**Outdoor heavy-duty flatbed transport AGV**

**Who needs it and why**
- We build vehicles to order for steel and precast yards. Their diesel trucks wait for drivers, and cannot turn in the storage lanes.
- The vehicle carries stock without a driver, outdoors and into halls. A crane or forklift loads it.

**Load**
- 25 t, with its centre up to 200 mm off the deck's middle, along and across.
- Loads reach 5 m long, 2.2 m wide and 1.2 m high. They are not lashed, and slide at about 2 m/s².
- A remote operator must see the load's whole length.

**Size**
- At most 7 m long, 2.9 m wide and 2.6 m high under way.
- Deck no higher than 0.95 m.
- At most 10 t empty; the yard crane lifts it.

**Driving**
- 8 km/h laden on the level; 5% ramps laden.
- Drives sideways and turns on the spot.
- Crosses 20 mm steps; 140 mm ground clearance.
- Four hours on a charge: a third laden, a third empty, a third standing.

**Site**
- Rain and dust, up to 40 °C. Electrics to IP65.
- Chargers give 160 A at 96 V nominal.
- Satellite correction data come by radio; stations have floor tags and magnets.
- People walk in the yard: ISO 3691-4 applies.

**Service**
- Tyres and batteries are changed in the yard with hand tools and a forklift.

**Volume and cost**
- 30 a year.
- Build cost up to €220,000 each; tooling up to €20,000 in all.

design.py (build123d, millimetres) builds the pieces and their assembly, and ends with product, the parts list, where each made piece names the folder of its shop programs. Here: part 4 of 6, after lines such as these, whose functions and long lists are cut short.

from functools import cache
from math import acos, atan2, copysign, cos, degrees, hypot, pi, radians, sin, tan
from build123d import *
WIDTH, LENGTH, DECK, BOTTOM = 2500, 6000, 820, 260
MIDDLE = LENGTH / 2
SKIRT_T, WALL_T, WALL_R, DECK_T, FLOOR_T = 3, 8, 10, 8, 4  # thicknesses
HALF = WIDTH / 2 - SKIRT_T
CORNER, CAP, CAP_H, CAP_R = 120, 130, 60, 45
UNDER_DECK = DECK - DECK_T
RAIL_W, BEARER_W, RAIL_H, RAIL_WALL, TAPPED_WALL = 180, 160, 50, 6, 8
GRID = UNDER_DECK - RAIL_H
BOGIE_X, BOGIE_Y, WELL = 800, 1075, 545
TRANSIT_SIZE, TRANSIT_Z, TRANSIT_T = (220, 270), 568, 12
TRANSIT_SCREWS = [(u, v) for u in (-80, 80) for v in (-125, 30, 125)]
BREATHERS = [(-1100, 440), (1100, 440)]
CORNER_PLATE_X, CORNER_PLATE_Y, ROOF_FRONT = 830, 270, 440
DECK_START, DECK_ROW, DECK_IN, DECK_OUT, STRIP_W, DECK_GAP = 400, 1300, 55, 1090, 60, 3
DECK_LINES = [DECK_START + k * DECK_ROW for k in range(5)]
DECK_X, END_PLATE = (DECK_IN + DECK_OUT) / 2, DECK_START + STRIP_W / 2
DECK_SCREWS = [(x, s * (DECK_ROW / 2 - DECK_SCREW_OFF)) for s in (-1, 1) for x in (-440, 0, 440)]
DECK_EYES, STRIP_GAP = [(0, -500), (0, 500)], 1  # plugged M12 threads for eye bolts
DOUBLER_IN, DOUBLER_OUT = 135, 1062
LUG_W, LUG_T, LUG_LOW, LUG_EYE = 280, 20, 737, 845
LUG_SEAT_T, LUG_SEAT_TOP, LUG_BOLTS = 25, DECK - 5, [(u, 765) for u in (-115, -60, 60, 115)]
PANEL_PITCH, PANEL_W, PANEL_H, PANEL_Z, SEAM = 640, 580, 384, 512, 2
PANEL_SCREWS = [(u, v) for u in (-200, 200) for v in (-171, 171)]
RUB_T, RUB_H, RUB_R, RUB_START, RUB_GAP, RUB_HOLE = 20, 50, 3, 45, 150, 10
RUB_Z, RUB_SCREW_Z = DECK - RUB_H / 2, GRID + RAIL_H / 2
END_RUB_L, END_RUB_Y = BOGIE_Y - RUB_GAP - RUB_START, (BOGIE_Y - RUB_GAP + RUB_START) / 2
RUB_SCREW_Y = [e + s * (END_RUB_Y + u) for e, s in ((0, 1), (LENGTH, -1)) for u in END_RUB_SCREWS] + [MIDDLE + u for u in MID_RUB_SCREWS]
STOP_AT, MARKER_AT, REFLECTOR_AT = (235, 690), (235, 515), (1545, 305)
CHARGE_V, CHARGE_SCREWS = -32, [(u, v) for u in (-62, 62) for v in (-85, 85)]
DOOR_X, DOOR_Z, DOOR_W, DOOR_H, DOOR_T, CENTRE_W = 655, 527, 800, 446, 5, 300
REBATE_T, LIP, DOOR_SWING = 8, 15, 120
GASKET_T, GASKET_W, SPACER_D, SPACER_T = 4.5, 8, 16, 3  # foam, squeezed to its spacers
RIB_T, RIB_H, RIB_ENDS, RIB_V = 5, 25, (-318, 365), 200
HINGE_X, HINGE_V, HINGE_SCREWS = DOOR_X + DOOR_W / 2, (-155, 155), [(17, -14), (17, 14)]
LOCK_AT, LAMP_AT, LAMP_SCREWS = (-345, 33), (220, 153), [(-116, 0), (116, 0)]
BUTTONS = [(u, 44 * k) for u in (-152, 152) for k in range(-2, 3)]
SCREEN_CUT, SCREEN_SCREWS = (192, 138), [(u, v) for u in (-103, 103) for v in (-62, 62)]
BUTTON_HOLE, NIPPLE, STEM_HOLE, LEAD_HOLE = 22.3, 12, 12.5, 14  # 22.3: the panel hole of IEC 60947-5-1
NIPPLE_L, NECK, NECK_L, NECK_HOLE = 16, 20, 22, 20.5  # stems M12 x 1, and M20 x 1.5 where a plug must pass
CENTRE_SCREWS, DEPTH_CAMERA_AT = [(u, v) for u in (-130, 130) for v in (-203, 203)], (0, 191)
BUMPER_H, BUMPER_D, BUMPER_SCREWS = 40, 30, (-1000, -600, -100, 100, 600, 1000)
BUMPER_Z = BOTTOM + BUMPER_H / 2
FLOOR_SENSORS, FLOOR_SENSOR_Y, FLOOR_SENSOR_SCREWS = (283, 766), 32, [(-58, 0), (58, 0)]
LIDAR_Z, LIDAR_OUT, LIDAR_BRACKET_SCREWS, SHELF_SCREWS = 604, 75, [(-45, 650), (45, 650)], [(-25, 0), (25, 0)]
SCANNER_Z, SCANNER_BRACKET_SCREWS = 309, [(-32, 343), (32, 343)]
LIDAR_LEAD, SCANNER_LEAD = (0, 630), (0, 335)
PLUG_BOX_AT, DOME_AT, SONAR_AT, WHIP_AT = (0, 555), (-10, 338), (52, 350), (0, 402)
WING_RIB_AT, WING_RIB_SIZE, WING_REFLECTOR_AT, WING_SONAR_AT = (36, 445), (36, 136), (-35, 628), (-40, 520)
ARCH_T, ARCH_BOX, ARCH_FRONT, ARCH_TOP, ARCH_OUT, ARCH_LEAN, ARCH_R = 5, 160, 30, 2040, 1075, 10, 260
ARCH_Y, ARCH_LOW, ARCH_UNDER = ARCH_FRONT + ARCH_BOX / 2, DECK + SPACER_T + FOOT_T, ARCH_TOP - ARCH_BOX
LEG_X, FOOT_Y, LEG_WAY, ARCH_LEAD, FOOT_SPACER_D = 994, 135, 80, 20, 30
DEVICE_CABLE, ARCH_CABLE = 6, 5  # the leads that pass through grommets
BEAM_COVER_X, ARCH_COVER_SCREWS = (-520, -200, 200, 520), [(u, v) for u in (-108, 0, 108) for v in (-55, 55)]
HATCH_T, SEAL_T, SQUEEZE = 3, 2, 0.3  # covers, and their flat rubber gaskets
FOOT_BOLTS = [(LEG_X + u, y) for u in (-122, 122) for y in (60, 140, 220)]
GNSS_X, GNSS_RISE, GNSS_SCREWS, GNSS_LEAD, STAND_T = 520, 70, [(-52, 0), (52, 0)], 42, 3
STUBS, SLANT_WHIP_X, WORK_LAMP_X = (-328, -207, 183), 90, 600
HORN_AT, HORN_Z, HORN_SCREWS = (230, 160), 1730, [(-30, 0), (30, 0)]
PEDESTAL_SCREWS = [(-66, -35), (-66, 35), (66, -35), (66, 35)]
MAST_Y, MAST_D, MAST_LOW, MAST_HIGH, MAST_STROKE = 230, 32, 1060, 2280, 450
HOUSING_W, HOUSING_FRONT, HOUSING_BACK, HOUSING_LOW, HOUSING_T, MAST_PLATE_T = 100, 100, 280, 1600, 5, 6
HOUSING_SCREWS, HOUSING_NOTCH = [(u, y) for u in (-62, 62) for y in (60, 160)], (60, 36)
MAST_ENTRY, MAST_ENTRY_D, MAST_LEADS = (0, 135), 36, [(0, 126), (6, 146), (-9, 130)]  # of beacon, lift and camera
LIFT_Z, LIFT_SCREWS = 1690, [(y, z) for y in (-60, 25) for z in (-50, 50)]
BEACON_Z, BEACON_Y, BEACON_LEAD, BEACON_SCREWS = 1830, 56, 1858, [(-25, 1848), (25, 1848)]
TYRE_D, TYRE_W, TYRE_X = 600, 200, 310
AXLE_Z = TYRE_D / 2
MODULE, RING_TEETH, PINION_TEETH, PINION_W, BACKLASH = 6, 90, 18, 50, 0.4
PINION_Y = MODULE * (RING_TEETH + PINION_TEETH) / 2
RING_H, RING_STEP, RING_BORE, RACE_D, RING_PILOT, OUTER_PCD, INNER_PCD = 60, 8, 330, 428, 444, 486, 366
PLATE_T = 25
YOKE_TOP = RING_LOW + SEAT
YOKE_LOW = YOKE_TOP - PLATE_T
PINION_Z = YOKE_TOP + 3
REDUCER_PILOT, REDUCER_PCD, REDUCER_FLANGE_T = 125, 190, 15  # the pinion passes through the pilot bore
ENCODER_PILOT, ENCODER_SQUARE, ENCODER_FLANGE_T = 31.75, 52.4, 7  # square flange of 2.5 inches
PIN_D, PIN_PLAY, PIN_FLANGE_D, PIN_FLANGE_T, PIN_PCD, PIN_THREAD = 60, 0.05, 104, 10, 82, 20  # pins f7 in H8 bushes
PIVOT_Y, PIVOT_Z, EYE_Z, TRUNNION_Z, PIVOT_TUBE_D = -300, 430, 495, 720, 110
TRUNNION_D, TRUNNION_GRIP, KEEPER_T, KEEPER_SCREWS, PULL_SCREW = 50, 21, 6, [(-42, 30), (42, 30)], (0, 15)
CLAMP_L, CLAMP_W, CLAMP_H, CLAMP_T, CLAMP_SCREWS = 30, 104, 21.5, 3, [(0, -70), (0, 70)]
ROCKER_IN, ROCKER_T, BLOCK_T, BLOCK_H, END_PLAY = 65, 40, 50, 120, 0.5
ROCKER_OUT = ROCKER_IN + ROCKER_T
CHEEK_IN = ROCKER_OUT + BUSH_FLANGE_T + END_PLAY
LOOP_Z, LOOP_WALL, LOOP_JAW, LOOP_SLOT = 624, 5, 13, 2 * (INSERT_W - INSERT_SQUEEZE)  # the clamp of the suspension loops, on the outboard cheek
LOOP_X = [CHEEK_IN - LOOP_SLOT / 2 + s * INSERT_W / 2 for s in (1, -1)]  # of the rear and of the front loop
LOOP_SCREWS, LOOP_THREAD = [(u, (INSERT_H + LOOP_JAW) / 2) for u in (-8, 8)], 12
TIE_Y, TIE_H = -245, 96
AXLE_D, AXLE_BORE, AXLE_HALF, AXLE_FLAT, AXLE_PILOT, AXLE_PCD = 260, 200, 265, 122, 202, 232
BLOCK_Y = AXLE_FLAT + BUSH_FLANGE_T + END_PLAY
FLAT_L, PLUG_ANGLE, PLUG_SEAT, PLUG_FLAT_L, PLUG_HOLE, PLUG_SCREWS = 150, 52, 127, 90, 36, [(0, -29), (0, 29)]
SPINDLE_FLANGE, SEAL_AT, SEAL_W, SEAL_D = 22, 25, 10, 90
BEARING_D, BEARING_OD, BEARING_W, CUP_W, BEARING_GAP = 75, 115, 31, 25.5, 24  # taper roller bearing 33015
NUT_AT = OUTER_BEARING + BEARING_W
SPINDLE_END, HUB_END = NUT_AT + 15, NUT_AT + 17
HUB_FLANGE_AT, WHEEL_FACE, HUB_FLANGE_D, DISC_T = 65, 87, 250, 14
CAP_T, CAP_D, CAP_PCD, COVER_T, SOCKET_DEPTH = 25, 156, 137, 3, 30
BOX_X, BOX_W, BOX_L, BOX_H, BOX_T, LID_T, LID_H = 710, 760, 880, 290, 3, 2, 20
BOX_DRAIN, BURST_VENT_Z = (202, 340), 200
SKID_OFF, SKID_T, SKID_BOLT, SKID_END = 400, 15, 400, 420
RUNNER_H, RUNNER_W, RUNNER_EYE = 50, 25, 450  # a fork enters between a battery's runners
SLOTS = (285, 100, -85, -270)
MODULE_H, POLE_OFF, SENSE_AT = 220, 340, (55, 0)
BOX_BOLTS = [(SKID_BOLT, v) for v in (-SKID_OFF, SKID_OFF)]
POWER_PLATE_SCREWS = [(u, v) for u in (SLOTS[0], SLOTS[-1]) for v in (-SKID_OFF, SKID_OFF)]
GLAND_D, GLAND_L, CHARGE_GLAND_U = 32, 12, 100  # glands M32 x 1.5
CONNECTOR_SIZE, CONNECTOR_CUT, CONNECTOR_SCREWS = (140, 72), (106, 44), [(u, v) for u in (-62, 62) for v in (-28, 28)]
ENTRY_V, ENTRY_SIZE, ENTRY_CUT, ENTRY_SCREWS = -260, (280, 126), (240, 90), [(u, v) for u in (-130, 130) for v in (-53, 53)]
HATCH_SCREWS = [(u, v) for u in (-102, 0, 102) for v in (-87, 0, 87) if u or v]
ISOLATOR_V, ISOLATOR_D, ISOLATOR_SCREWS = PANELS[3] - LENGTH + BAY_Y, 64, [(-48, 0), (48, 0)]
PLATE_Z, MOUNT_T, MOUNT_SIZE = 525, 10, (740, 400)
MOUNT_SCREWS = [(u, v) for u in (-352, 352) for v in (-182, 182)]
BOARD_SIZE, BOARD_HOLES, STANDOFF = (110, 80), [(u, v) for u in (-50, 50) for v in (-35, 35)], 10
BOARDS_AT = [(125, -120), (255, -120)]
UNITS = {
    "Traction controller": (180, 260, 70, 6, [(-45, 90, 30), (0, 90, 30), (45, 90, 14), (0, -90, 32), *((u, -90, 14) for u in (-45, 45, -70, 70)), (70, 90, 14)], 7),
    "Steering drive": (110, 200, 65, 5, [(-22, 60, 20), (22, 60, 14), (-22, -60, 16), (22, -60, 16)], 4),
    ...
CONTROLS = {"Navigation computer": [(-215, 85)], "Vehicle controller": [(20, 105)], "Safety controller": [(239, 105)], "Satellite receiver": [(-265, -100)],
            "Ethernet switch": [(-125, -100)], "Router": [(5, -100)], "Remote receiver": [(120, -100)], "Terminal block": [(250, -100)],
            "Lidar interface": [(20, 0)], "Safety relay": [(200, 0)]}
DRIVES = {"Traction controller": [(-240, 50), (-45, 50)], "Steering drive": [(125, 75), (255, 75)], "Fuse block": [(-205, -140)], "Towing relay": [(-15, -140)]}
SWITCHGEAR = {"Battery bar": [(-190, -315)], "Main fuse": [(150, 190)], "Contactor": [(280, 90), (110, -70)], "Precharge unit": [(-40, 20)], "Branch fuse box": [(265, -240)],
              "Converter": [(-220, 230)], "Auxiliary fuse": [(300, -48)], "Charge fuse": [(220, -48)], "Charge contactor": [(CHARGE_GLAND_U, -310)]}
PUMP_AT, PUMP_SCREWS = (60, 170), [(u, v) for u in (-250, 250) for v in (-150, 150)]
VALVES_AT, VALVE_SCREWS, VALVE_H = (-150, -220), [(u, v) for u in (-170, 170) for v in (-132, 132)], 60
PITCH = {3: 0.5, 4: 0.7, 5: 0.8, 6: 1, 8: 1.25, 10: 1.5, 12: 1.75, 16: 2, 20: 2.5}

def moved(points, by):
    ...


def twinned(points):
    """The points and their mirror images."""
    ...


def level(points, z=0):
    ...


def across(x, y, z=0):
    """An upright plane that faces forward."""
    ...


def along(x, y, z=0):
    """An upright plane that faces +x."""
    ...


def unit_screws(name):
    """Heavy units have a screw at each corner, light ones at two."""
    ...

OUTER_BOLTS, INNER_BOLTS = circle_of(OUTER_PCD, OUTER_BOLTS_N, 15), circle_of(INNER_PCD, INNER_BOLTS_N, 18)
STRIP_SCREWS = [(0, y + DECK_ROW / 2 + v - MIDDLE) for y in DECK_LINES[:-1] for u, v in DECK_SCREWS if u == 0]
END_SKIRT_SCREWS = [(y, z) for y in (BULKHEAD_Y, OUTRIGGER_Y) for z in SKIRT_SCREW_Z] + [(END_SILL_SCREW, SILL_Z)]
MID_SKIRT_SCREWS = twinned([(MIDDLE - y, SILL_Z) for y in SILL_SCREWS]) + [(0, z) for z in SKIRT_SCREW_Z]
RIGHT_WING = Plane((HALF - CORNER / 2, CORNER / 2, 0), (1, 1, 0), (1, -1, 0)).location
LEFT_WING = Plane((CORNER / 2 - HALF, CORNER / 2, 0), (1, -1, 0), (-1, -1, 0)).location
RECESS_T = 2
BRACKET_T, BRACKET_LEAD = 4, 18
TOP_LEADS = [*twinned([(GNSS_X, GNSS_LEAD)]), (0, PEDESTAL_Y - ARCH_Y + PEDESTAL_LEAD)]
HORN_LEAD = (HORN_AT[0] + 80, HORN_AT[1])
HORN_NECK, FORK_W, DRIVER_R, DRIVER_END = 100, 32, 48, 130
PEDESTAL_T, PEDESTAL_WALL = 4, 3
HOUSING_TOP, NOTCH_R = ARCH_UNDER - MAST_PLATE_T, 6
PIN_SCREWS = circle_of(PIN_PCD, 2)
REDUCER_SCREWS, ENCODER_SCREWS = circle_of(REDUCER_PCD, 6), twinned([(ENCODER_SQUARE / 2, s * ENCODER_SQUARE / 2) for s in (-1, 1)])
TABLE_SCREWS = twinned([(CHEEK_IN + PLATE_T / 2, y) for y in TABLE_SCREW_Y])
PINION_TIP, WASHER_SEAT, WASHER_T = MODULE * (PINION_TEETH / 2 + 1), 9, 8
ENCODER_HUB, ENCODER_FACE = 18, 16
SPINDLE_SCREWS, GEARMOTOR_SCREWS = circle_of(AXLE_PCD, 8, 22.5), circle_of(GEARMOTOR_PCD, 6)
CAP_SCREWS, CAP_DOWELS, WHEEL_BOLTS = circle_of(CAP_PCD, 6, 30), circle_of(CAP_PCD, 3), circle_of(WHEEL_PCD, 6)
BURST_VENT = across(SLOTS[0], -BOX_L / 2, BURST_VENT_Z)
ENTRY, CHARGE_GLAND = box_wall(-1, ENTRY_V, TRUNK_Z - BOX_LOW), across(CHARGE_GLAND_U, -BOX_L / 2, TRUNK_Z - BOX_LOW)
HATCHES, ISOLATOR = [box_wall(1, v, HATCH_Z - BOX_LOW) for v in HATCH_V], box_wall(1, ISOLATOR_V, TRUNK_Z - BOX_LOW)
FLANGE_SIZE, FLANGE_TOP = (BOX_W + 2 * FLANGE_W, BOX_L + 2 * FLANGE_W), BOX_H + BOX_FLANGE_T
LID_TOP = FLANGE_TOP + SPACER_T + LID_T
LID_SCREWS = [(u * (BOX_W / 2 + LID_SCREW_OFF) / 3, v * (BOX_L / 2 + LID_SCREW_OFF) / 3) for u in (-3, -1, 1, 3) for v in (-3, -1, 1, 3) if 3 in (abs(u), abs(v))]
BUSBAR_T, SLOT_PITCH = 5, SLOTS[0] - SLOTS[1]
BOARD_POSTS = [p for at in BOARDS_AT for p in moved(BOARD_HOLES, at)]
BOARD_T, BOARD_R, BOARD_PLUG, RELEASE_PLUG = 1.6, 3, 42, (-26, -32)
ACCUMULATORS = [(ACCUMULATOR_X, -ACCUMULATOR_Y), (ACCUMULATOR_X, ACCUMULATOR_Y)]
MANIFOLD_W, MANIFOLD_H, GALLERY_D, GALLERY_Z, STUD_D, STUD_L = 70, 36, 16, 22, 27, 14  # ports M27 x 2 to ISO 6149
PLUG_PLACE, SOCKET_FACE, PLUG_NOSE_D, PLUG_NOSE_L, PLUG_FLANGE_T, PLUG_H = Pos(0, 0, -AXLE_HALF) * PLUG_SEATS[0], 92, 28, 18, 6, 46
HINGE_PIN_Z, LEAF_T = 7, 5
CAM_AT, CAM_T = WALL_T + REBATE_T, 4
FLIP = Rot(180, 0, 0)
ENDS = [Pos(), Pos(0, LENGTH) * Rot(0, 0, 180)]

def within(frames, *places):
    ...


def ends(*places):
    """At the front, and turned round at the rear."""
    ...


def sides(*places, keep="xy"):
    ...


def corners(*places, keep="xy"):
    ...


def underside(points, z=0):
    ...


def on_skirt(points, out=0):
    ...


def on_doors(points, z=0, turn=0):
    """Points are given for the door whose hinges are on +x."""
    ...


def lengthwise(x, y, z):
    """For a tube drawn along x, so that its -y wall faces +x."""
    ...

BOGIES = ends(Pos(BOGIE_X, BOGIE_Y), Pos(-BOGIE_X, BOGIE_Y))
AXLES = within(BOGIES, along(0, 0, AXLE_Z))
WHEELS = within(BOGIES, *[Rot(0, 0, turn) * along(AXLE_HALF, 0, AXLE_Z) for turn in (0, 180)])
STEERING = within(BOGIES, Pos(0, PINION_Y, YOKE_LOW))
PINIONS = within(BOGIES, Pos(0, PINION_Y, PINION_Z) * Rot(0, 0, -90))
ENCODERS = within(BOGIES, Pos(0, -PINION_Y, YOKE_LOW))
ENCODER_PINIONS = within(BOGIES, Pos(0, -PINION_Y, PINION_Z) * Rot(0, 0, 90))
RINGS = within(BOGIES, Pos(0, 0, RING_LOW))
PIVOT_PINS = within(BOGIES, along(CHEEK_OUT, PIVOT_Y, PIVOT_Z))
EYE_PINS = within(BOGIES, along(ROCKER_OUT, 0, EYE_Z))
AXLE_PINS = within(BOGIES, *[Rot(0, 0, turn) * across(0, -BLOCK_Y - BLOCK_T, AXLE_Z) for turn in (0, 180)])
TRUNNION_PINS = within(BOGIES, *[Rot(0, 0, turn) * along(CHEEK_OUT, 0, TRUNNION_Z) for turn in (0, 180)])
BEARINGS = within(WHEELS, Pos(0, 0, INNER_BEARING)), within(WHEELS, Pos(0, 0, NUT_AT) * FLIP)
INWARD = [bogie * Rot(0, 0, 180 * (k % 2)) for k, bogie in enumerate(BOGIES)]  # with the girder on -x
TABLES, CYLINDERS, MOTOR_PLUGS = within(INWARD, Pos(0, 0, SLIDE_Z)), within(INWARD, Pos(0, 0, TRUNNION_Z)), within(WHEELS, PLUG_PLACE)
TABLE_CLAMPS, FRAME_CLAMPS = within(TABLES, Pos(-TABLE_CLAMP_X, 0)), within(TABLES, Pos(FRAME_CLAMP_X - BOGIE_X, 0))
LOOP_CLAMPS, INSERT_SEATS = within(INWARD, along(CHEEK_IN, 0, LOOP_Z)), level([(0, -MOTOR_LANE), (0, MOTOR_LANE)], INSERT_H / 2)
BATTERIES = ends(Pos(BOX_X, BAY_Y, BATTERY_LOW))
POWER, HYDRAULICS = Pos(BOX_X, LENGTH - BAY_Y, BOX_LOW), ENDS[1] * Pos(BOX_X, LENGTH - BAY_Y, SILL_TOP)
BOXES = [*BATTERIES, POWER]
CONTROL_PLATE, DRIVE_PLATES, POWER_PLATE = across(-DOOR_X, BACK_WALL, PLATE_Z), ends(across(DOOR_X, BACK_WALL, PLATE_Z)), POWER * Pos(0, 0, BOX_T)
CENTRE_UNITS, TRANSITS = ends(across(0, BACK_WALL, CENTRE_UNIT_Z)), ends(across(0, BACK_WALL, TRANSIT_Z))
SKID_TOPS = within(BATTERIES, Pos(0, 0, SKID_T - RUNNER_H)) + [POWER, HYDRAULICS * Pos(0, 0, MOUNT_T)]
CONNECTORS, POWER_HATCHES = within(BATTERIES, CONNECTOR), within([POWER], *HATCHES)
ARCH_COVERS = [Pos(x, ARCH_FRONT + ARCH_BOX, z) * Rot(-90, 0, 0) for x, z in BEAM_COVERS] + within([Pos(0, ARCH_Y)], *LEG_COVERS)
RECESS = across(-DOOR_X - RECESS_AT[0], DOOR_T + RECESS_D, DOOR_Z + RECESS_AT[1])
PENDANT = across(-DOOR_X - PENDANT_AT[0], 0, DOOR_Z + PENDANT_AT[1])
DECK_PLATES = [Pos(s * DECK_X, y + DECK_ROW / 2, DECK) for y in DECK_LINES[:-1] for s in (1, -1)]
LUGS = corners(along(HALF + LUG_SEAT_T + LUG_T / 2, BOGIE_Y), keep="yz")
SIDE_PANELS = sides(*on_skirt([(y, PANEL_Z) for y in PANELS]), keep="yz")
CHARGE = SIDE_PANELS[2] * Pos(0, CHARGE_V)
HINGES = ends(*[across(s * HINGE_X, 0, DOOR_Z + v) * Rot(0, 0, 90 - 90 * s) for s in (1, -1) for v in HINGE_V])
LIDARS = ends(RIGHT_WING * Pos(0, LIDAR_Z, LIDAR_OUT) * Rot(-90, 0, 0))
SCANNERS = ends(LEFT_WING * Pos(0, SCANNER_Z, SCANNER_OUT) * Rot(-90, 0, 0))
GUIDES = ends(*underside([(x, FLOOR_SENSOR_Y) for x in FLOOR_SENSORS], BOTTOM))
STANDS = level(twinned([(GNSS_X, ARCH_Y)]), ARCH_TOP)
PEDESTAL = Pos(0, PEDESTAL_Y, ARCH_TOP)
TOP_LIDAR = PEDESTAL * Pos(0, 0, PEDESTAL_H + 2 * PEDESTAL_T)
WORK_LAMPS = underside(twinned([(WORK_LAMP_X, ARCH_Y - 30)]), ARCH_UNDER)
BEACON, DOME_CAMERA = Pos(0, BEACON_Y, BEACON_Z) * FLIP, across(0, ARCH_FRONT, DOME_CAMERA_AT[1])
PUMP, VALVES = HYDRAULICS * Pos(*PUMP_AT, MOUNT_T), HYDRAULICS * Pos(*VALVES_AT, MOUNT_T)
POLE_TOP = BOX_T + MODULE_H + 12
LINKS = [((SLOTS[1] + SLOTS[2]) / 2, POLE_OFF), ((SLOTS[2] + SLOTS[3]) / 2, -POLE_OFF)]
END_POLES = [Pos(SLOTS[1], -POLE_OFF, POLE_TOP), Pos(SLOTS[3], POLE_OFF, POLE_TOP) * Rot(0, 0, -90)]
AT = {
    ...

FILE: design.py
    "Edge rail": ends(lengthwise(HALF - RAIL_W / 2, MIDDLE, RUB_SCREW_Z)),
    "End rail": ends(Pos(0, WALL_T + BEARER_W / 2, RUB_SCREW_Z)),
    "Rail cap": corners(across(HALF - RAIL_W / 2, CORNER_PLATE_Y, GRID + (RAIL_H - PLATE_T) / 2),
                        along(CORNER_PLATE_X, WALL_T + RAIL_W / 2, GRID + (RAIL_H - PLATE_T) / 2), keep="yz"),
    "End wall": ends(Pos()),
    "Wing rib": ends(RIGHT_WING * Pos(*WING_RIB_AT)),
    "Door rebate": ends(across(0, WALL_T + REBATE_T / 2)),
    "Corner block": corners(Pos(HALF, 0, UNDER_DECK - CAP_H / 2)),
    "Arch seat": sides(Pos(0, 0, UNDER_DECK - PLATE_T / 2)),
    "Corner plate": corners(Pos(0, 0, UNDER_DECK - PLATE_T / 2))[2:],
    "Front plate": [Pos(0, 0, UNDER_DECK)],
    "Rear plate": [ENDS[1] * Pos(0, 0, UNDER_DECK)],
    "Side strip": ends(Pos((HALF + DECK_OUT) / 2, MIDDLE, UNDER_DECK)),
    "Centre strip": [Pos(0, MIDDLE, UNDER_DECK)],
    "Cross strip": level(twinned([(DECK_X, y) for y in DECK_LINES[1:-1]]), UNDER_DECK),
    "Lug seat": corners(along(HALF + LUG_SEAT_T / 2, BOGIE_Y)),
    "Lifting lug": LUGS,
    "Lug bolt": within(LUGS, *level(LUG_BOLTS, LUG_T / 2)),
    "Deck plate": DECK_PLATES,
    "Deck doubler": level([(s * (DOUBLER_IN + DOUBLER_OUT) / 2, y) for y in (BOGIE_Y, LENGTH - BOGIE_Y) for s in (1, -1)], UNDER_DECK),
    "Deck screw": within(DECK_PLATES, *level(DECK_SCREWS)) + level(moved(STRIP_SCREWS, (0, MIDDLE)), DECK),
    "Deck plug, thread lock": within(DECK_PLATES, *level(DECK_EYES)),
    # bogies
    "Yoke plate": within(BOGIES, Pos(0, 0, YOKE_TOP)),
    "Yoke cheek": within(BOGIES, *sides(along(CHEEK_IN + PLATE_T / 2, 0))),
    "Yoke tie": within(BOGIES, across(0, TIE_Y, YOKE_LOW)),
    "Trunnion lug": within(BOGIES, *sides(along(CHEEK_IN + PLATE_T / 2, 0, TRUNNION_Z))),
    "Pinion guard": within(BOGIES, *[Rot(0, 0, turn) * Pos(0, PINION_Y, YOKE_TOP) for turn in (0, 180)]),
    "Rocker side": within(BOGIES, *sides(along(ROCKER_IN + ROCKER_T / 2, 0, AXLE_Z))),
    "Rocker block": within(AXLE_PINS, Pos(0, 0, -BLOCK_T / 2)),
    "Pivot tube": within(BOGIES, along(0, PIVOT_Y, PIVOT_Z)),
    "Pivot bush": within(BOGIES, *sides(along(ROCKER_OUT, PIVOT_Y, PIVOT_Z), keep="yz")),
    "Axle bush": within(AXLE_PINS, Pos(0, 0, AXLE_FLAT - BLOCK_Y - BLOCK_T)),
    "Pivot pin": PIVOT_PINS,
    "Eye pin": EYE_PINS,
    "Axle pin": AXLE_PINS,
    **dict.fromkeys(("Trunnion pin", "Pin keeper"), TRUNNION_PINS),
    "Keeper screw, thread lock": within(TRUNNION_PINS, *level([*KEEPER_SCREWS, PULL_SCREW], KEEPER_T)),
    "Turntable": TABLES,
    "Turntable screw, thread lock": within(TABLES, *level(TABLE_SCREWS)),
    "Slide sheet": within(INWARD, Pos(0, 0, GRID)),
    "Yoke clamp": TABLE_CLAMPS,
    "Frame clamp": FRAME_CLAMPS,
    "Yoke clamp screw, thread lock": within(TABLE_CLAMPS, *level(CLAMP_SCREWS, CLAMP_T)),
    "Frame clamp screw, thread lock": within(FRAME_CLAMPS, *level(CLAMP_SCREWS, CLAMP_T)),
    "Yoke clamp insert": within(TABLE_CLAMPS, *INSERT_SEATS),
    "Frame clamp insert": within(FRAME_CLAMPS, *INSERT_SEATS),
    "Loop clamp": LOOP_CLAMPS,
    "Loop clamp insert": within(INWARD, *[lengthwise(x, 0, LOOP_Z) for x in LOOP_X]),
    "Loop clamp screw, thread lock": within(LOOP_CLAMPS, *level(LOOP_SCREWS, PLATE_T)),
    **{f"{kind} pin screw, thread lock": within(pins, *level(PIN_SCREWS, PIN_FLANGE_T))
       for kind, pins in (("Pivot", PIVOT_PINS), ("Eye", EYE_PINS), ("Axle", AXLE_PINS))},
    "Pivot grease nipple": within(PIVOT_PINS, Pos(0, 0, PIN_FLANGE_T)),
    "Axle grease nipple": within(AXLE_PINS, Pos(0, 0, PIN_FLANGE_T)),
    "Cylinder barrel": CYLINDERS,
    "Soft accumulator": within(CYLINDERS, *underside(ACCUMULATORS[:1])),
    "Stiff accumulator": within(CYLINDERS, *underside(ACCUMULATORS[1:])),
    "Cylinder rod": within(BOGIES, Pos(0, 0, EYE_Z)),
    "Slewing outer ring": RINGS,
    "Slewing inner ring": RINGS,
    "Outer ring bolt": within(BOGIES, *level(OUTER_BOLTS, GRID)),
    "Inner ring screw": within(RINGS, *level(INNER_BOLTS, RING_H - RING_STEP - 17)),
    **dict.fromkeys(("Steering reducer", "Steering stator", "Steering rotor", "Steering brake", "Steering motor encoder"), STEERING),
    "Steering output": within(STEERING, Rot(0, 0, -90)),
    "Steering reducer screw, thread lock": within(STEERING, *underside(REDUCER_SCREWS, -REDUCER_FLANGE_T)),
    "Steering pinion": PINIONS,
    **dict.fromkeys(("Pinion washer", "Pinion screw, thread lock"), within(PINIONS, Pos(0, 0, PINION_W - WASHER_SEAT + WASHER_T))),
    "Steering encoder": ENCODERS,
    "Steering encoder shaft": within(ENCODERS, Rot(0, 0, 90)),
    "Encoder screw, thread lock": within(ENCODERS, *underside(ENCODER_SCREWS, -ENCODER_FLANGE_T)),
    "Encoder pinion": ENCODER_PINIONS,
    "Set screw, thread lock": within(ENCODER_PINIONS, Pos(-14.5, 0, ENCODER_HUB / 2) * Rot(0, -90, 0)),
    "Axle housing": AXLES,
    "Motor plug": MOTOR_PLUGS,
    "Motor plug screw, thread lock": within(MOTOR_PLUGS, *level(PLUG_SCREWS, PLUG_FLANGE_T)),
    **dict.fromkeys(("Wheel reducer", "Reducer output", "Traction stator", "Traction rotor", "Traction brake", "Traction encoder", "Spindle", "Hub"), WHEELS),
    "Gearmotor screw": within(WHEELS, *level(GEARMOTOR_SCREWS, SPINDLE_FLANGE - 10)),
    "Spindle screw": within(WHEELS, *level(SPINDLE_SCREWS, SPINDLE_FLANGE)),
    "Hub seal": within(WHEELS, Pos(0, 0, SEAL_AT)),
    **dict.fromkeys(("Inner bearing cone", "Inner bearing cup"), BEARINGS[0]),
    **dict.fromkeys(("Outer bearing cone", "Outer bearing cup"), BEARINGS[1]),
    "Lock nut": within(WHEELS, Pos(0, 0, NUT_AT)),
    "Half shaft": within(WHEELS, Pos(0, 0, 0.5 - SOCKET_DEPTH)),
    "Drive cap": within(WHEELS, Pos(0, 0, HUB_END)),
    "Hub cover": within(WHEELS, Pos(0, 0, HUB_END + CAP_T)),
    "Cap pin": within(WHEELS, *level(CAP_DOWELS, HUB_END + CAP_T)),
    "Cap screw, thread lock": within(WHEELS, *level(CAP_SCREWS, HUB_END + CAP_T + COVER_T)),
    "Wheel bolt, thread lock": within(WHEELS, *level(WHEEL_BOLTS, WHEEL_FACE + DISC_T)),
    **dict.fromkeys(("Rim", "Tyre"), within(WHEELS, Pos(0, 0, TYRE_X - AXLE_HALF))),
    # bays
    "Battery box": BATTERIES,
    "Power box": [POWER],
    "Skid": within([POWER], *level([(0, -SKID_OFF), (0, SKID_OFF)], -SKID_T)),
    "Battery runner": within(BATTERIES, *[across(0, v, -RUNNER_H) for _, v in BOX_BOLTS]),
    "Box bolt": within(SKID_TOPS[2:], *level(BOX_BOLTS)),
    "Runner bolt": within(BATTERIES, *level(BOX_BOLTS)),
    "Box lid": within(BOXES, Pos(0, 0, LID_TOP) * FLIP),
    "Lid gasket": within(BOXES, Pos(0, 0, LID_TOP - LID_T) * FLIP),
    "Box flange": within(BOXES, Pos(0, 0, BOX_H)),
    "Lid spacer": within(BOXES, *level(LID_SCREWS, FLANGE_TOP)),
    "Lid screw, thread lock": within(BOXES, *level(LID_SCREWS, LID_TOP)),
    "Box breather": within(BOXES, *underside([BOX_DRAIN])),
    "Burst vent": within(BATTERIES, BURST_VENT),
    "Battery connector": CONNECTORS,
    "Connector screw": within(CONNECTORS, *level(CONNECTOR_SCREWS, 4)),
    "Connector nut": within(CONNECTORS, *underside(CONNECTOR_SCREWS, -BOX_T)),
    "Cable entry": [POWER * ENTRY],
    "Entry screw": within([POWER * ENTRY], *level(ENTRY_SCREWS, 4)),
    "Entry nut": within([POWER * ENTRY], *underside(ENTRY_SCREWS, -BOX_T)),
    "Charge gland": [POWER * CHARGE_GLAND],
    "Gland nut": [POWER * CHARGE_GLAND * Pos(0, 0, -BOX_T) * FLIP],
    "Hatch gasket": POWER_HATCHES,
    "Hatch": within(POWER_HATCHES, Pos(0, 0, SEAL_T - SQUEEZE)),
    "Hatch screw": within(POWER_HATCHES, *level(HATCH_SCREWS, SEAL_T - SQUEEZE + HATCH_T)),
    "Battery module": within(BATTERIES, *level([(u, 0) for u in SLOTS[1:]], BOX_T)),
    "Battery manager": within(BATTERIES, Pos(SLOTS[0], 0, BOX_T)),
    "Module screw, thread lock": within(BATTERIES, *level([(u, s * SKID_OFF) for u in SLOTS for s in (-1, 1)], BOX_T + 6)),
    "Busbar": within(BATTERIES, *level(LINKS, POLE_TOP)),
    "Cable lug": within(BATTERIES, *END_POLES),
    "Pole screw": within(BATTERIES, *level([(u, s * POLE_OFF) for u in SLOTS[1:] for s in (-1, 1)], POLE_TOP + BUSBAR_T)),
    "Power plate": [POWER_PLATE],
    "Power plate screw": within([POWER_PLATE], *level(POWER_PLATE_SCREWS, MOUNT_T)),
    "Isolator": [POWER * ISOLATOR * Pos(0, 0, -BOX_T)],
    "Isolator screw": within([POWER * ISOLATOR], *level(ISOLATOR_SCREWS)),
    "Hydraulic plate": [HYDRAULICS],
    "Hydraulic power unit": [PUMP],
    "Valve block": [VALVES],
    "Hydraulics screw, thread lock": within([PUMP], *level(PUMP_SCREWS, 6)) + within([VALVES], *level(VALVE_SCREWS, 6)),
    # end compartments
    "Control plate": [CONTROL_PLATE],
    "Drive plate": DRIVE_PLATES,
    "Plate screw": within([CONTROL_PLATE, *DRIVE_PLATES], *level(MOUNT_SCREWS, MOUNT_T)),
    **{name: within(plates, *level(spots, MOUNT_T))
       for plates, layout in (([CONTROL_PLATE], CONTROLS), (DRIVE_PLATES, DRIVES), ([POWER_PLATE], SWITCHGEAR)) for name, spots in layout.items()},
    "Inertial unit": CENTRE_UNITS[:1],
    "Rear safety module": CENTRE_UNITS[1:],
    "Front transit": TRANSITS[:1],
    "Rear transit": TRANSITS[1:],
    "Transit screw": within(TRANSITS, *level(TRANSIT_SCREWS, TRANSIT_T)),
    "Breather": ends(*underside(BREATHERS, BOTTOM)),
    "Standoff": within(DRIVE_PLATES, *level(BOARD_POSTS, MOUNT_T)),
    "Brake board": within(DRIVE_PLATES, *level(BOARDS_AT, MOUNT_T + STANDOFF)),
    "Board screw": within(DRIVE_PLATES, *level(BOARD_POSTS, MOUNT_T + STANDOFF + BOARD_T)),
    # sides
    "End skirt": corners(along(HALF + SKIRT_T / 2, 0)),
    "Mid skirt": ends(along(HALF + SKIRT_T / 2, MIDDLE)),
    "Skirt screw, thread lock": corners(*on_skirt(END_SKIRT_SCREWS), keep="yz") + ends(*on_skirt(moved(MID_SKIRT_SCREWS, (MIDDLE, 0)))),
    "Panel strip": ends(*[along(HALF - REBATE_T / 2, MIDDLE + s * PANEL_PITCH, PANEL_Z + v) for s in (-1, 1) for u, v in PANEL_SCREWS if u > 0]),
    "Side panel": SIDE_PANELS[:2] + SIDE_PANELS[4:],
    "Isolator panel": [SIDE_PANELS[3]],
    "Charge panel": [SIDE_PANELS[2]],
    "Side panel screw, thread lock": within(SIDE_PANELS, *level(PANEL_SCREWS)),
    "Charge socket": [CHARGE],
    "Socket screw": within([CHARGE], *level(CHARGE_SCREWS, 4)),
    "Socket nut": within([CHARGE], *underside(CHARGE_SCREWS, -SKIRT_T)),
    "End rub rail": corners(*on_skirt([(END_RUB_Y, RUB_Z)], RUB_T / 2), keep="yz"),
    "Mid rub rail": ends(*on_skirt([(MIDDLE, RUB_Z)], RUB_T / 2)),
    "Rub rail screw": ends(*on_skirt([(y, RUB_SCREW_Z) for y in RUB_SCREW_Y], RUB_T)),
    "Emergency stop button": corners(*on_skirt([STOP_AT]), keep="yz"),
    "Stop button nut": within(corners(*on_skirt([STOP_AT], -SKIRT_T), keep="yz"), FLIP),
    "Side marker lamp": corners(*on_skirt([MARKER_AT]), keep="yz"),
    "Side reflector": corners(*on_skirt([REFLECTOR_AT]), keep="yz"),
    "Side lamp nut": within(corners(*on_skirt([MARKER_AT], -SKIRT_T), keep="yz"), FLIP),
    "Reflector nut": within(corners(*on_skirt([REFLECTOR_AT], -SKIRT_T), keep="yz"), FLIP),
    # ends
    "End door": [p for k, p in enumerate(corners(across(DOOR_X, DOOR_T / 2, DOOR_Z))) if k != 1],
    "Control door": corners(across(DOOR_X, DOOR_T / 2, DOOR_Z))[1:2],
    "Door stiffener": corners(across(DOOR_X, DOOR_T + RIB_H / 2, DOOR_Z)),
    "Door gasket": on_doors([(0, 0)], -WALL_T),
    "Wall hinge leaf": HINGES,
    "Door hinge leaf": HINGES,
    "Wall hinge screw": within(HINGES, *level(HINGE_SCREWS, LEAF_T)),
    "Door hinge screw": within(HINGES, *level([(-u, v) for u, v in HINGE_SCREWS], LEAF_T)),
    **dict.fromkeys(("Lock body", "Lock handle"), on_doors([LOCK_AT])),
    "Lock nut M22": within(on_doors([LOCK_AT], -DOOR_T), FLIP),
    "Lock cam": [p * Rot(0, 0, 180 * (1 - k % 2)) for k, p in enumerate(on_doors([LOCK_AT]))],
    "Cam screw, thread lock": within(on_doors([LOCK_AT], -CAM_AT - CAM_T), FLIP),
    **dict.fromkeys(("End lamp", "End lamp lens"), on_doors([LAMP_AT])),
    "Lamp screw": on_doors(moved(LAMP_SCREWS, LAMP_AT), 9),
    "Control recess": [RECESS],
    **dict.fromkeys(("Touchscreen", "Screen glass"), [RECESS * Pos(0, 0, RECESS_T)]),
    "Screen screw": within([RECESS], *underside(SCREEN_SCREWS)),
    "Push button": within([RECESS], *level(BUTTONS, RECESS_T)),
    "Button nut": within([RECESS], *underside(BUTTONS)) + [PENDANT * Pos(0, 0, -DOOR_T) * FLIP],
    "Pendant socket": [PENDANT],
    "Centre panel": ends(across(0, 0, DOOR_Z)),
    "Centre gasket": ends(across(0, WALL_T, DOOR_Z)),
    "Spacer": within(ends(across(0, WALL_T, DOOR_Z)), *level(CENTRE_SCREWS)),
    "Centre panel screw": within(ends(across(0, 0, DOOR_Z)), *level(CENTRE_SCREWS)),
    "Number plate": ends(across(0, 0, DOOR_Z)),
    "Depth camera": ends(across(0, 0, DOOR_Z + DEPTH_CAMERA_AT[1])),
    "Bumper rail": ends(Pos(0, -BUMPER_D / 2, BUMPER_Z)),
    "Safety edge": ends(across(0, -BUMPER_D, BUMPER_Z)),
    "Bumper screw": ends(*[across(u, WALL_T, BUMPER_Z) * FLIP for u in BUMPER_SCREWS]),
    "Floor sensor": GUIDES,
    "Floor sensor screw": within(GUIDES, *level(FLOOR_SENSOR_SCREWS, 16)),
    **dict.fromkeys(("Lidar hood", "Lidar bracket"), ends(RIGHT_WING)),
    **dict.fromkeys(("Scanner hood", "Scanner bracket"), ends(LEFT_WING)),
    "Bracket grommet": ends(RIGHT_WING * Pos(*LIDAR_LEAD, 2 * BRACKET_T), LEFT_WING * Pos(*SCANNER_LEAD, 2 * BRACKET_T)),
    "Bumper grommet": ends(across(0, WALL_T, BUMPER_Z) * FLIP),
    "Antenna grommet": level(moved(TOP_LEADS, (0, ARCH_Y)), ARCH_TOP),
    "Beacon grommet": [across(0, HOUSING_FRONT - BRACKET_T, BEACON_LEAD)],
    "Horn grommet": underside([HORN_LEAD], ARCH_UNDER),
    "Mast grommet": underside([MAST_ENTRY], ARCH_UNDER),
    "Bracket screw": ends(*within([RIGHT_WING], *level(LIDAR_BRACKET_SCREWS, 2 * BRACKET_T)), *within([LEFT_WING], *level(SCANNER_BRACKET_SCREWS, 2 * BRACKET_T))),
    "Corner lidar": LIDARS,
    "Safety scanner": SCANNERS,
    "Scanner screw": within(LIDARS + SCANNERS, *underside(SHELF_SCREWS, -BRACKET_T)),
    "Lidar plug box": ends(RIGHT_WING * Pos(*PLUG_BOX_AT)),
    **dict.fromkeys(("Corner camera", "Corner camera lens"), ends(RIGHT_WING * Pos(*DOME_AT))),
    "Ultrasonic sensor": ends(RIGHT_WING * Pos(*SONAR_AT), LEFT_WING * Pos(*WING_SONAR_AT)),
    "Wing reflector": ends(LEFT_WING * Pos(*WING_REFLECTOR_AT)),
    "Remote antenna": ends(LEFT_WING * Pos(*WHIP_AT) * Rot(0, 0, 90)),
    # arch
    "Arch face": [across(0, ARCH_FRONT + ARCH_T / 2)],
    "Arch back": [across(0, ARCH_FRONT + ARCH_BOX - ARCH_T / 2)],
    **dict.fromkeys(("Arch outer strip", "Arch inner strip"), [Pos(0, ARCH_Y)]),
    "Arch gasket": ARCH_COVERS,
    "Arch cover": within(ARCH_COVERS, Pos(0, 0, SEAL_T - SQUEEZE)),
    "Arch cover screw": within(ARCH_COVERS, *level(ARCH_COVER_SCREWS, SEAL_T - SQUEEZE + HATCH_T)),
    "Arch foot": level(twinned([(LEG_X, 0)]), DECK + SPACER_T),
    "Foot gasket": level(twinned([(LEG_X, 0)]), DECK),
    "Foot spacer": level(twinned(FOOT_BOLTS), DECK),
    "Foot bolt": level(twinned(FOOT_BOLTS), ARCH_LOW),
    "Antenna stand": STANDS,
    "Stand screw": within(STANDS, *level(GNSS_SCREWS, STAND_T)),
    "Satellite antenna": within(STANDS, Pos(0, 0, GNSS_RISE)),
    "Antenna bolt": within(STANDS, Pos(0, 0, GNSS_RISE - STAND_T) * FLIP),
    "Stub antenna": level([(x, ARCH_Y) for x in STUBS], ARCH_TOP),
    "Whip antenna": [Pos(SLANT_WHIP_X, ARCH_Y, ARCH_TOP)],
    **dict.fromkeys(("Dome camera", "Dome camera lens"), [DOME_CAMERA]),

    **dict.fromkeys(("Work lamp", "Work lamp lens"), WORK_LAMPS),
    "Horn bracket": [Pos(*HORN_AT, ARCH_UNDER)],
    "Horn bracket screw": underside(moved(HORN_SCREWS, HORN_AT), ARCH_UNDER - BRACKET_T),
    "Horn": [across(*HORN_AT, HORN_Z)],
    "Horn screw": within([Pos(*HORN_AT, HORN_Z)], *sides(along(HORN_NECK / 2 + BRACKET_T, 0), keep="yz")),
    "Pedestal base": [PEDESTAL],
    "Pedestal tube": [PEDESTAL * Pos(0, 0, PEDESTAL_T)],
    "Pedestal cap": [TOP_LIDAR * Pos(0, 0, -PEDESTAL_T)],
    "Pedestal screw": within([PEDESTAL], *level(PEDESTAL_SCREWS, PEDESTAL_T)),
    "Top lidar": [TOP_LIDAR],
    "Top lidar screw": within([TOP_LIDAR], *underside(SHELF_SCREWS, -PEDESTAL_T)),
    **dict.fromkeys(("Mast housing", "Beacon bracket"), [Pos()]),
    "Mast plate": [Pos(0, 0, HOUSING_TOP)],
    "Mast plate screw": underside(HOUSING_SCREWS, HOUSING_TOP),
    "Mast lift": [Pos(0, MAST_Y, LIFT_Z)],
    "Lift screw": [along(HOUSING_W / 2, y, z) for y, z in moved(LIFT_SCREWS, (MAST_Y, LIFT_Z))],
    "Mast rack": [Pos(0, MAST_Y, MAST_LOW)],
    **dict.fromkeys(("Mast camera", "Jam nut"), [Pos(0, MAST_Y, MAST_HIGH)]),
    "Beacon screw, thread lock": [across(u, HOUSING_FRONT - BRACKET_T, z) for u, z in BEACON_SCREWS],
    **dict.fromkeys(("Beacon base", "Beacon lens"), [BEACON]),
    "Beacon nut": [Pos(0, BEACON_Y, BEACON_Z + BRACKET_T)],
}


def screws_of(names, d):
    return [place * spot for name in names if UNITS[name][3] == d for place in AT[name] for spot in level(unit_screws(name), 4)]


def nuts_of(wall, *names):
    """A device is aimed in its clearance hole, and locked by a nut behind the wall."""
    return [place * Pos(0, 0, -wall) * FLIP for name in names for place in AT[name]]


AT |= {
    "Wing neck nut": nuts_of(WALL_T, "Lidar plug box", "Corner camera"),
    "Wing stem nut": nuts_of(WALL_T, "Ultrasonic sensor", "Remote antenna", "Wing reflector"),
    "Depth camera nut": nuts_of(DOOR_T, "Depth camera"),
    "Breather nut": nuts_of(FLOOR_T, "Breather"),
    "Box breather nut": nuts_of(BOX_T, "Box breather"),
    "Burst vent nut": nuts_of(BOX_T, "Burst vent"),
    "Arch neck nut": nuts_of(ARCH_T, "Dome camera", "Work lamp"),
    "Arch stem nut": nuts_of(ARCH_T, "Stub antenna", "Whip antenna"),
    "Control screw, thread lock": screws_of(CONTROLS, 5),
    "Centre unit screw, thread lock": screws_of(["Inertial unit", "Rear safety module"], 5),
    "Controller screw, thread lock": screws_of(DRIVES, 6),
    "Steering drive screw, thread lock": screws_of(["Steering drive"], 5),
    "Fuse block screw, thread lock": screws_of(["Fuse block"], 5),
    "Relay screw, thread lock": screws_of(["Towing relay"], 5),
    "Switchgear screw, thread lock": screws_of(SWITCHGEAR, 6),
    "Small switchgear screw, thread lock": screws_of(SWITCHGEAR, 5),
}


# ======== Pieces
S355, S235, CRMO = "structural steel S355", "mild steel S235", "alloy steel 42CrMo4"
BLUE, GREY, CREAM, BLACK, BOX_GREY = "#1696d6 paint", "#a09e9e paint", "#f8f5e2 paint", "#1c1c1e paint", "#c8cacc paint"
MADE = [
    (S355, BLUE, ["Outer girder web", "Inner girder web", "Bottom flange", "Top flange", "Diaphragm", "Port sleeve", "Tunnel web", "End bulkhead", "Outrigger",
        "Left pad", "Right pad", "Steering stop", "Partition", "Cross member", "Deck bearer", "Edge rail", "End rail", "Arch seat", "Corner plate", "Front plate",
        "Rear plate", "Side strip", "Centre strip", "Cross strip", "Deck packer", "Centre bearer", "End bearer", "Lug seat"]),
    (S235, BLUE, ["Cable tray", "End tray", "Cabinet roof", "Rail cap", "Sill cap", "End floor", "Bay floor", "Tunnel floor", "Sill", "End sill", "Bay bearer", "End wall",
        "Door rebate", "Corner block", "End skirt", "Mid skirt", "Panel strip", "Side panel", "Charge panel", "Isolator panel", "End door", "Control door",
        "Door stiffener", "Control recess", "Centre panel", "Pedestal base", "Pedestal tube", "Pedestal cap", "Mast housing", "Mast plate", "Beacon bracket",
        "Skid catch", "Wing rib"]),
    (S355, GREY, ["Deck plate", "Deck doubler"]),
    (S355, BLACK, ["Lifting lug", "Yoke plate", "Yoke cheek", "Yoke tie", "Trunnion lug", "Rocker side", "Rocker block", "Pivot tube", "Axle housing"]),
    ("aluminium 6063-T6", BLACK, ["Bumper rail"]),
    (S235, BLACK, ["Pinion guard", "Scanner bracket", "Scanner hood", "Horn bracket"]),
    (S235, CREAM, ["Arch face", "Arch back", "Arch outer strip", "Arch inner strip", "Arch foot", "Antenna stand", "Lidar bracket", "Lidar hood", "Arch cover"]),
    (S235, BOX_GREY, ["Battery box", "Power box", "Box flange", "Box lid", "Skid", "Hydraulic plate", "Battery runner", "Hatch"]),
    ("phosphor bronze", "bronze", ["Pivot bush", "Axle bush"]),
    (CRMO, "steel", ["Pivot pin", "Eye pin", "Axle pin", "Trunnion pin", "Half shaft"]),
    (CRMO, BLACK, ["Spindle"]),
    ("ductile iron", BLACK, ["Hub"]),
    (CRMO, "blackened steel", ["Drive cap"]),
    (S235, "zinc steel", ["Hub cover", "Pinion washer", "Pin keeper", "Turntable", "Yoke clamp", "Frame clamp", "Loop clamp"]),
    ("PP", "white plastic", ["Slide sheet"]),
    ("case-hardening steel 16MnCr5", "blackened steel", ["Steering pinion"]),
    ("acetal (POM)", "white plastic", ["Encoder pinion"]),
    ("copper", "tin", ["Busbar"]),
    ("aluminium 5052-H32", "aluminium", ["Control plate", "Drive plate", "Power plate"]),
    ("aluminium 5052-H32", "white paint", ["Number plate"]),
    ("aluminium 6063-T6", "#e4ded2 paint", ["End rub rail", "Mid rub rail"]),
    ("foam", "black rubber", ["Door gasket", "Centre gasket", "Lid gasket", "Foot gasket"]),
    ("rubber EPDM", "black rubber", ["Arch gasket", "Hatch gasket"]),
    ("FR4", "green plastic", ["Brake board"]),
]
FOLDERS = {"Outer girder web": "girder_web", "Inner girder web": "girder_web", "Bottom flange": "girder_flange", "Yoke clamp": "line_clamp", "Frame clamp": "line_clamp"}
STANDARD = {name: size for size, names in {
    "ISO10642 M8x16": ["Deck screw"],
    "ISO10642 M8x25": ["Pinion screw, thread lock"],
    "ISO10642 M8x35": ["Rub rail screw"],
    "ISO4762 M12x35": ["Steering reducer screw, thread lock"],
    "ISO4762 M5x16": ["Encoder screw, thread lock", "Motor plug screw, thread lock"],
    "ISO10642 M5x10": ["Wall hinge screw", "Door hinge screw"],
    "ISO10642 M5x12": ["Turntable screw, thread lock"],
    "ISO10642 M6x16": ["Keeper screw, thread lock"],
    "ISO4762 M10x25": ["Pivot pin screw, thread lock", "Eye pin screw, thread lock", "Axle pin screw, thread lock"],
    "ISO4762 M10x30": ["Gearmotor screw"],
    "ISO4762 M10x45": ["Cap screw, thread lock"],
    "ISO4762 M12x40": ["Spindle screw"],
    "ISO4762 M16x55": ["Inner ring screw"],
    "ISO4762 M16x80": ["Stop screw"],
    "ISO4762 M8x60": ["Runner bolt"],
    "ISO4762 M5x20": ["Transit screw"],
    "ISO4762 M5x35": ["Loop clamp screw, thread lock"],
    "ISO4017 M16x50": ["Outer ring bolt", "Foot bolt"],
    "ISO4017 M16x40": ["Lug bolt"],
    "ISO4762 M8x25": ["Box bolt", "Power plate screw"],
    "ISO4762 M8x20": ["Plate screw", "Module screw, thread lock"],
    "ISO4762 M8x14": ["Hydraulics screw, thread lock"],
    "ISO4017 M8x16": ["Pole screw"],
    "ISO4762 M8x50": ["Bumper screw"],
    "ISO4762 M4x20": ["Floor sensor screw"],
    "ISO4762 M5x12": ["Control screw, thread lock", "Centre unit screw, thread lock", "Steering drive screw, thread lock", "Fuse block screw, thread lock",
        "Relay screw, thread lock", "Small switchgear screw, thread lock"],
    "ISO4762 M6x12": ["Controller screw, thread lock", "Switchgear screw, thread lock"],
    "ISO7380 M8x12": ["Side panel screw, thread lock"],
    "ISO7380 M8x16": ["Centre panel screw"],
    "ISO7380 M6x12": ["Skirt screw, thread lock", "Lid screw, thread lock", "Horn screw", "Lift screw"],
    "ISO7380 M6x16": ["Bracket screw"],
    "ISO7380 M6x8": ["Yoke clamp screw, thread lock"],
    "ISO7380 M6x25": ["Frame clamp screw, thread lock"],
    "ISO7380 M5x16": ["Lamp screw", "Socket screw", "Connector screw", "Entry screw"],
    "ISO7380 M5x12": ["Mast plate screw"],
    "ISO7380 M5x8": ["Cam screw, thread lock"],
    "ISO7380 M5x10": ["Isolator screw", "Scanner screw", "Stand screw", "Horn bracket screw", "Pedestal screw", "Top lidar screw",
        "Beacon screw, thread lock", "Arch cover screw"],
    "ISO7380 M4x8": ["Screen screw", "Hatch screw"],
    "ISO7380 M3x6": ["Board screw"],
    "ISO4026 M5x10": ["Set screw, thread lock"],
    "ISO4026 M12x8": ["Deck plug, thread lock"],
    "ISO4017 M20x35": ["Wheel bolt, thread lock"],
}.items() for name in names}


def thread(d, start, end, male=False, pitch=None):
    return {"male": male, "d": d, "pitch": pitch or PITCH[d], "from": list(start), "to": list(end)}


def tapped(d, points, z, depth):
    return [thread(d, (u, v, z), (u, v, z - depth)) for u, v in points]


def buy(what, finish, grams, threads=None, material=None):
    return {"bought": what, "finish": finish, "grams": grams} | ({"threads": threads} if threads else {}) | ({"material": material} if material else {})


def barrel(length):
    return [thread(22, (0, 0, 0), (0, 0, -length), True, 1.5)]


STEM, SHORT_STEM = ([thread(NIPPLE, (0, 0, 0), (0, 0, -length), True, 1)] for length in (NIPPLE_L, 10))
NECK_THREAD = [thread(NECK, (0, 0, 0), (0, 0, -NECK_L), True, 1.5)]
SLEWING_RING = "four-point ball slewing ring bearing 552 x 330 x 60, sealed, 90 hardened teeth of module 6"
STEERING_GEARMOTOR = "steering gearmotor: planetary reducer 360:1, servo motor 96 V 1.5 kW 3000 rpm 4.8 N m, spring brake 10 N m, encoder"
WHEEL_GEARMOTOR = "traction gearmotor: planetary reducer 42:1, motor 96 V 4 kW 25 N m at 1500 rpm, to 3800 rpm, spring brake 40 N m, encoder, thermistor, keyed socket, IP65"
CYLINDER = "hydraulic suspension cylinder 100/63 x 80, 250 bar, two damped accumulator ports, burst valve in its hose port, dry bushes, wiper, stroke sensor"
ABSOLUTE_ENCODER, TAPER = "multi-turn absolute encoder 58 mm with square flange, CANopen Safety, IP67", "taper roller bearing 33015, 75 x 115 x 31"
WHEEL, RACK_LIFT = "heavy-duty wheel 600 x 200, polyurethane tyre cast on a steel rim, 7000 kg at 10 km/h", "linear actuator with a through rod, stroke 450, 200 N, self-locking, motor 24 V 30 W with encoder, IP65"
HINGE, LOCK, PANEL_NUT = "stainless torque hinge 57 x 52, 3 N m, opens 120 degrees", "quarter-turn handle lock M22 with detents", buy("panel nut M22x1.5", "black plastic", 4, [thread(22, (0, 0, 0), (0, 0, 5), pitch=1.5)])
GLAND_THREAD = [thread(GLAND_D, (0, 0, 0), (0, 0, -GLAND_L), True, 1.5)]
LIDAR = buy("16-line lidar 24 V 10 W", "black plastic", 850, tapped(5, SHELF_SCREWS, 0, -9))
BOUGHT = {
    "Cylinder barrel": buy(CYLINDER, BLACK, 19500, [thread(STUD_D, (u, v, 0), (u, v, STUD_L + 4), pitch=2) for u, v in ACCUMULATORS]),
    **{f"{stage} accumulator": buy(f"piston accumulator 0.6 l, 280 bar, precharged to {gas} bar", BLACK, 5800, [thread(STUD_D, (0, 0, 0), (0, 0, -STUD_L), True, 2)])
       for stage, gas in (("Soft", 15), ("Stiff", 80))},
    "Cylinder rod": buy(CYLINDER, "chrome", 8000),
    "Slewing outer ring": buy(SLEWING_RING, "steel", 30000, tapped(16, OUTER_BOLTS, RING_H, 36)),
    "Slewing inner ring": buy(SLEWING_RING, "steel", 22000),
    **dict.fromkeys(("Pivot grease nipple", "Axle grease nipple"), buy("grease nipple DIN 71412 C, M10x1", "zinc steel", 12, [thread(10, (0, 0, 0), (0, 0, -10), True, 1)])),
    "Steering reducer": buy(STEERING_GEARMOTOR, "#d8401c paint", 16500),
    "Steering output": buy(STEERING_GEARMOTOR, "steel", 9000, tapped(8, [(0, 0)], PINION_Z - YOKE_LOW + PINION_W - WASHER_SEAT - 1, 22)),
    "Steering stator": buy(STEERING_GEARMOTOR, BLACK, 6000),
    "Steering rotor": buy(STEERING_GEARMOTOR, "steel", 2200),
    "Steering brake": buy(STEERING_GEARMOTOR, "steel", 1800),
    "Steering motor encoder": buy(STEERING_GEARMOTOR, "black plastic", 200),
    "Steering encoder": buy(ABSOLUTE_ENCODER, "aluminium", 420),
    "Steering encoder shaft": buy(ABSOLUTE_ENCODER, "stainless steel", 70),
    "Wheel reducer": buy(WHEEL_GEARMOTOR, "#d8401c paint", 10000, tapped(10, GEARMOTOR_SCREWS, 0, 22)),
    "Reducer output": buy(WHEEL_GEARMOTOR, "steel", 5500),
    "Traction stator": buy(WHEEL_GEARMOTOR, "steel", 10800),
    "Traction rotor": buy(WHEEL_GEARMOTOR, "steel", 5500),
    "Traction brake": buy(WHEEL_GEARMOTOR, "steel", 4800),
    "Traction encoder": buy(WHEEL_GEARMOTOR, "black plastic", 150),
    "Hub seal": buy("cassette oil seal 90 x 115 x 9", "black rubber", 90, material="rubber NBR"),
    **dict.fromkeys(("Inner bearing cone", "Outer bearing cone"), buy(TAPER, "steel", 780)),
    **dict.fromkeys(("Inner bearing cup", "Outer bearing cup"), buy(TAPER, "steel", 380)),
    "Lock nut": buy("slotted bearing nut M75x2, 98 x 13, with locking insert", "steel", 290, [thread(BEARING_D, (0, 0, 0), (0, 0, 13), pitch=2)]),
    "Cap pin": buy("slotted spring pin ISO 8752 10 x 40", "blackened steel", 15, material="spring steel"),
    "Motor plug": buy("keyed hybrid motor plug, 3 x 125 A peak with brake, encoder and thermistor pins, floating insert, sealed flange, gland for four leads of 8, IP67", "aluminium", 260),
    **{f"{where} clamp insert": buy("split cable clamp insert 20 x 22 x 30 for four leads of 8", "black rubber", 8, material="rubber EPDM") for where in ("Frame", "Yoke", "Loop")},
    "Charge gland": buy("cable gland M32x1.5 for 18 to 25, IP68", "brass", 110, GLAND_THREAD),
    "Burst vent": buy("battery vent M32x1.5 with a membrane that bursts at 0.05 bar, IP67", "black plastic", 30, GLAND_THREAD),
    **dict.fromkeys(("Gland nut", "Burst vent nut"), buy("gland lock nut M32x1.5", "brass", 18, [thread(GLAND_D, (0, 0, 0), (0, 0, 6), pitch=1.5)])),
    "Rim": buy(WHEEL, "#2c2c2e paint", 49000),
    "Tyre": buy(WHEEL, "black rubber", 16000, material="TPU"),
    **{f"{where} grommet": buy(f"split sealing grommet {lead} x {hole}, IP66", "black rubber", 2, material="rubber EPDM")
       for where, lead, hole in (("Bracket", DEVICE_CABLE, BRACKET_LEAD), ("Bumper", DEVICE_CABLE, LEAD_HOLE), ("Beacon", ARCH_CABLE, LEAD_HOLE),
                                 ("Antenna", ARCH_CABLE, ARCH_LEAD), ("Horn", ARCH_CABLE, ARCH_LEAD))},
    "Mast grommet": buy(f"split sealing grommet for three leads of {ARCH_CABLE}, hole {MAST_ENTRY_D}, IP66", "black rubber", 11, material="rubber EPDM"),
    "Battery connector": buy("battery plug and receptacle, 2 x 400 A with bus pins, touch-proof, IP67", "#e06818 plastic", 700),
    "Cable entry": buy("split cable entry frame 280 x 126 with rubber inserts, IP65", "black plastic", 450),
    **dict.fromkeys(("Front transit", "Rear transit"), buy("split cable entry frame 220 x 270 with rubber inserts, IP65", "black plastic", 800)),
    **dict.fromkeys(("Breather", "Box breather"), buy("drain and breather plug M12x1, IP66", "stainless steel", 25, STEM)),
    "Battery module": buy("LiFePO4 battery module 32 V 260 Ah, 8320 Wh, with cell taps and thermistors", "#3c9a48 plastic", 60000, tapped(8, [(0, -POLE_OFF), (0, POLE_OFF)], MODULE_H + 12, 14)),
    "Cable lug": buy("crimped cable lug 120 mm2, M8", "tin", 95, material="copper"),
    "Battery manager": buy("management and protection unit for 30 cells, with 400 A fuse and contactor", "dark grey paint", 7000),
    "Isolator": buy("main isolator switch 120 V 800 A with sealed extension shaft and lockable handle", "#c0281e plastic", 1600, tapped(5, ISOLATOR_SCREWS, 0, 10)),
    "Hydraulic power unit": buy("hydraulic power unit 96 V 3 kW, 10 l/min at 160 bar, 15 l tank, with its starter, IP65", "dark grey paint", 48000),
    "Valve block": buy("levelling valve block, four separate sections, each with normally shut seat valves, a 250 bar relief valve and a pressure sensor, 24 V, IP65", "aluminium", 17000),
    "Navigation computer": buy("fanless navigation computer 24 V 60 W", "dark grey paint", 2600),
    "Vehicle controller": buy("vehicle controller 24 V with CAN and fused outputs", "#d0d2d4 plastic", 1100),
    "Safety controller": buy("two-channel safety controller 24 V", "#f0c818 plastic", 700),
    "Safety relay": buy("two-channel safety relay 24 V, force-guided contacts of 8 A, with feedback", "#f0c818 plastic", 250),
    "Satellite receiver": buy("dual-antenna RTK receiver 24 V", "aluminium", 450),
    "Ethernet switch": buy("Ethernet switch 24 V, powers its cameras", "dark grey paint", 600),
    "Router": buy("5G and WiFi router 24 V with outside antennas", "black plastic", 400),
    "Remote receiver": buy("remote control receiver 24 V with outside antennas", "#e07818 plastic", 350),
    "Terminal block": buy("fused 24 V distribution block 40 A", "#d0d2d4 plastic", 400),
    "Traction controller": buy("dual traction controller 96 V, 2 x 120 A, with safe torque off", "aluminium", 4200),
    "Steering drive": buy("servo drive 96 V 50 A, with safe torque off", "dark grey paint", 1500),
    "Fuse block": buy("branch fuse block 96 V, 2 x 160 A and 2 x 50 A", "black plastic", 900),
    "Towing relay": buy("changeover relay module 24 V, four poles of 6 A, with a monitored contact", "#d0d2d4 plastic", 250),
    "Lidar interface": buy("lidar interface unit 24 V", "#e8c030 plastic", 160),
    "Battery bar": buy("covered plus and minus bars 120 V 800 A", "black plastic", 1800),
    "Main fuse": buy("main fuse 630 A in its holder, with two taps on its supply side", "black plastic", 1200),
    "Charge fuse": buy("fuse 120 V 160 A in its holder", "black plastic", 250),
    "Charge contactor": buy("two-pole contactor 120 V 200 A, 24 V coil", "black plastic", 900),
    "Auxiliary fuse": buy("fuse 96 V 20 A in its holder", "black plastic", 120),
    "Contactor": buy("contactor 120 V 800 A, 24 V coil, mirror contact", "black plastic", 2000),
    "Precharge unit": buy("precharge relay and resistor 96 V", "aluminium", 500),
    "Branch fuse box": buy("fuse box 96 V: 2 x 350 A and 50 A, with minus bar", "black plastic", 2200),
    "Converter": buy("isolated converter 96 V to 24 V, 1200 W", "aluminium", 3200),
    "Inertial unit": buy("inertial measuring unit 24 V", "#c0281e paint", 900),
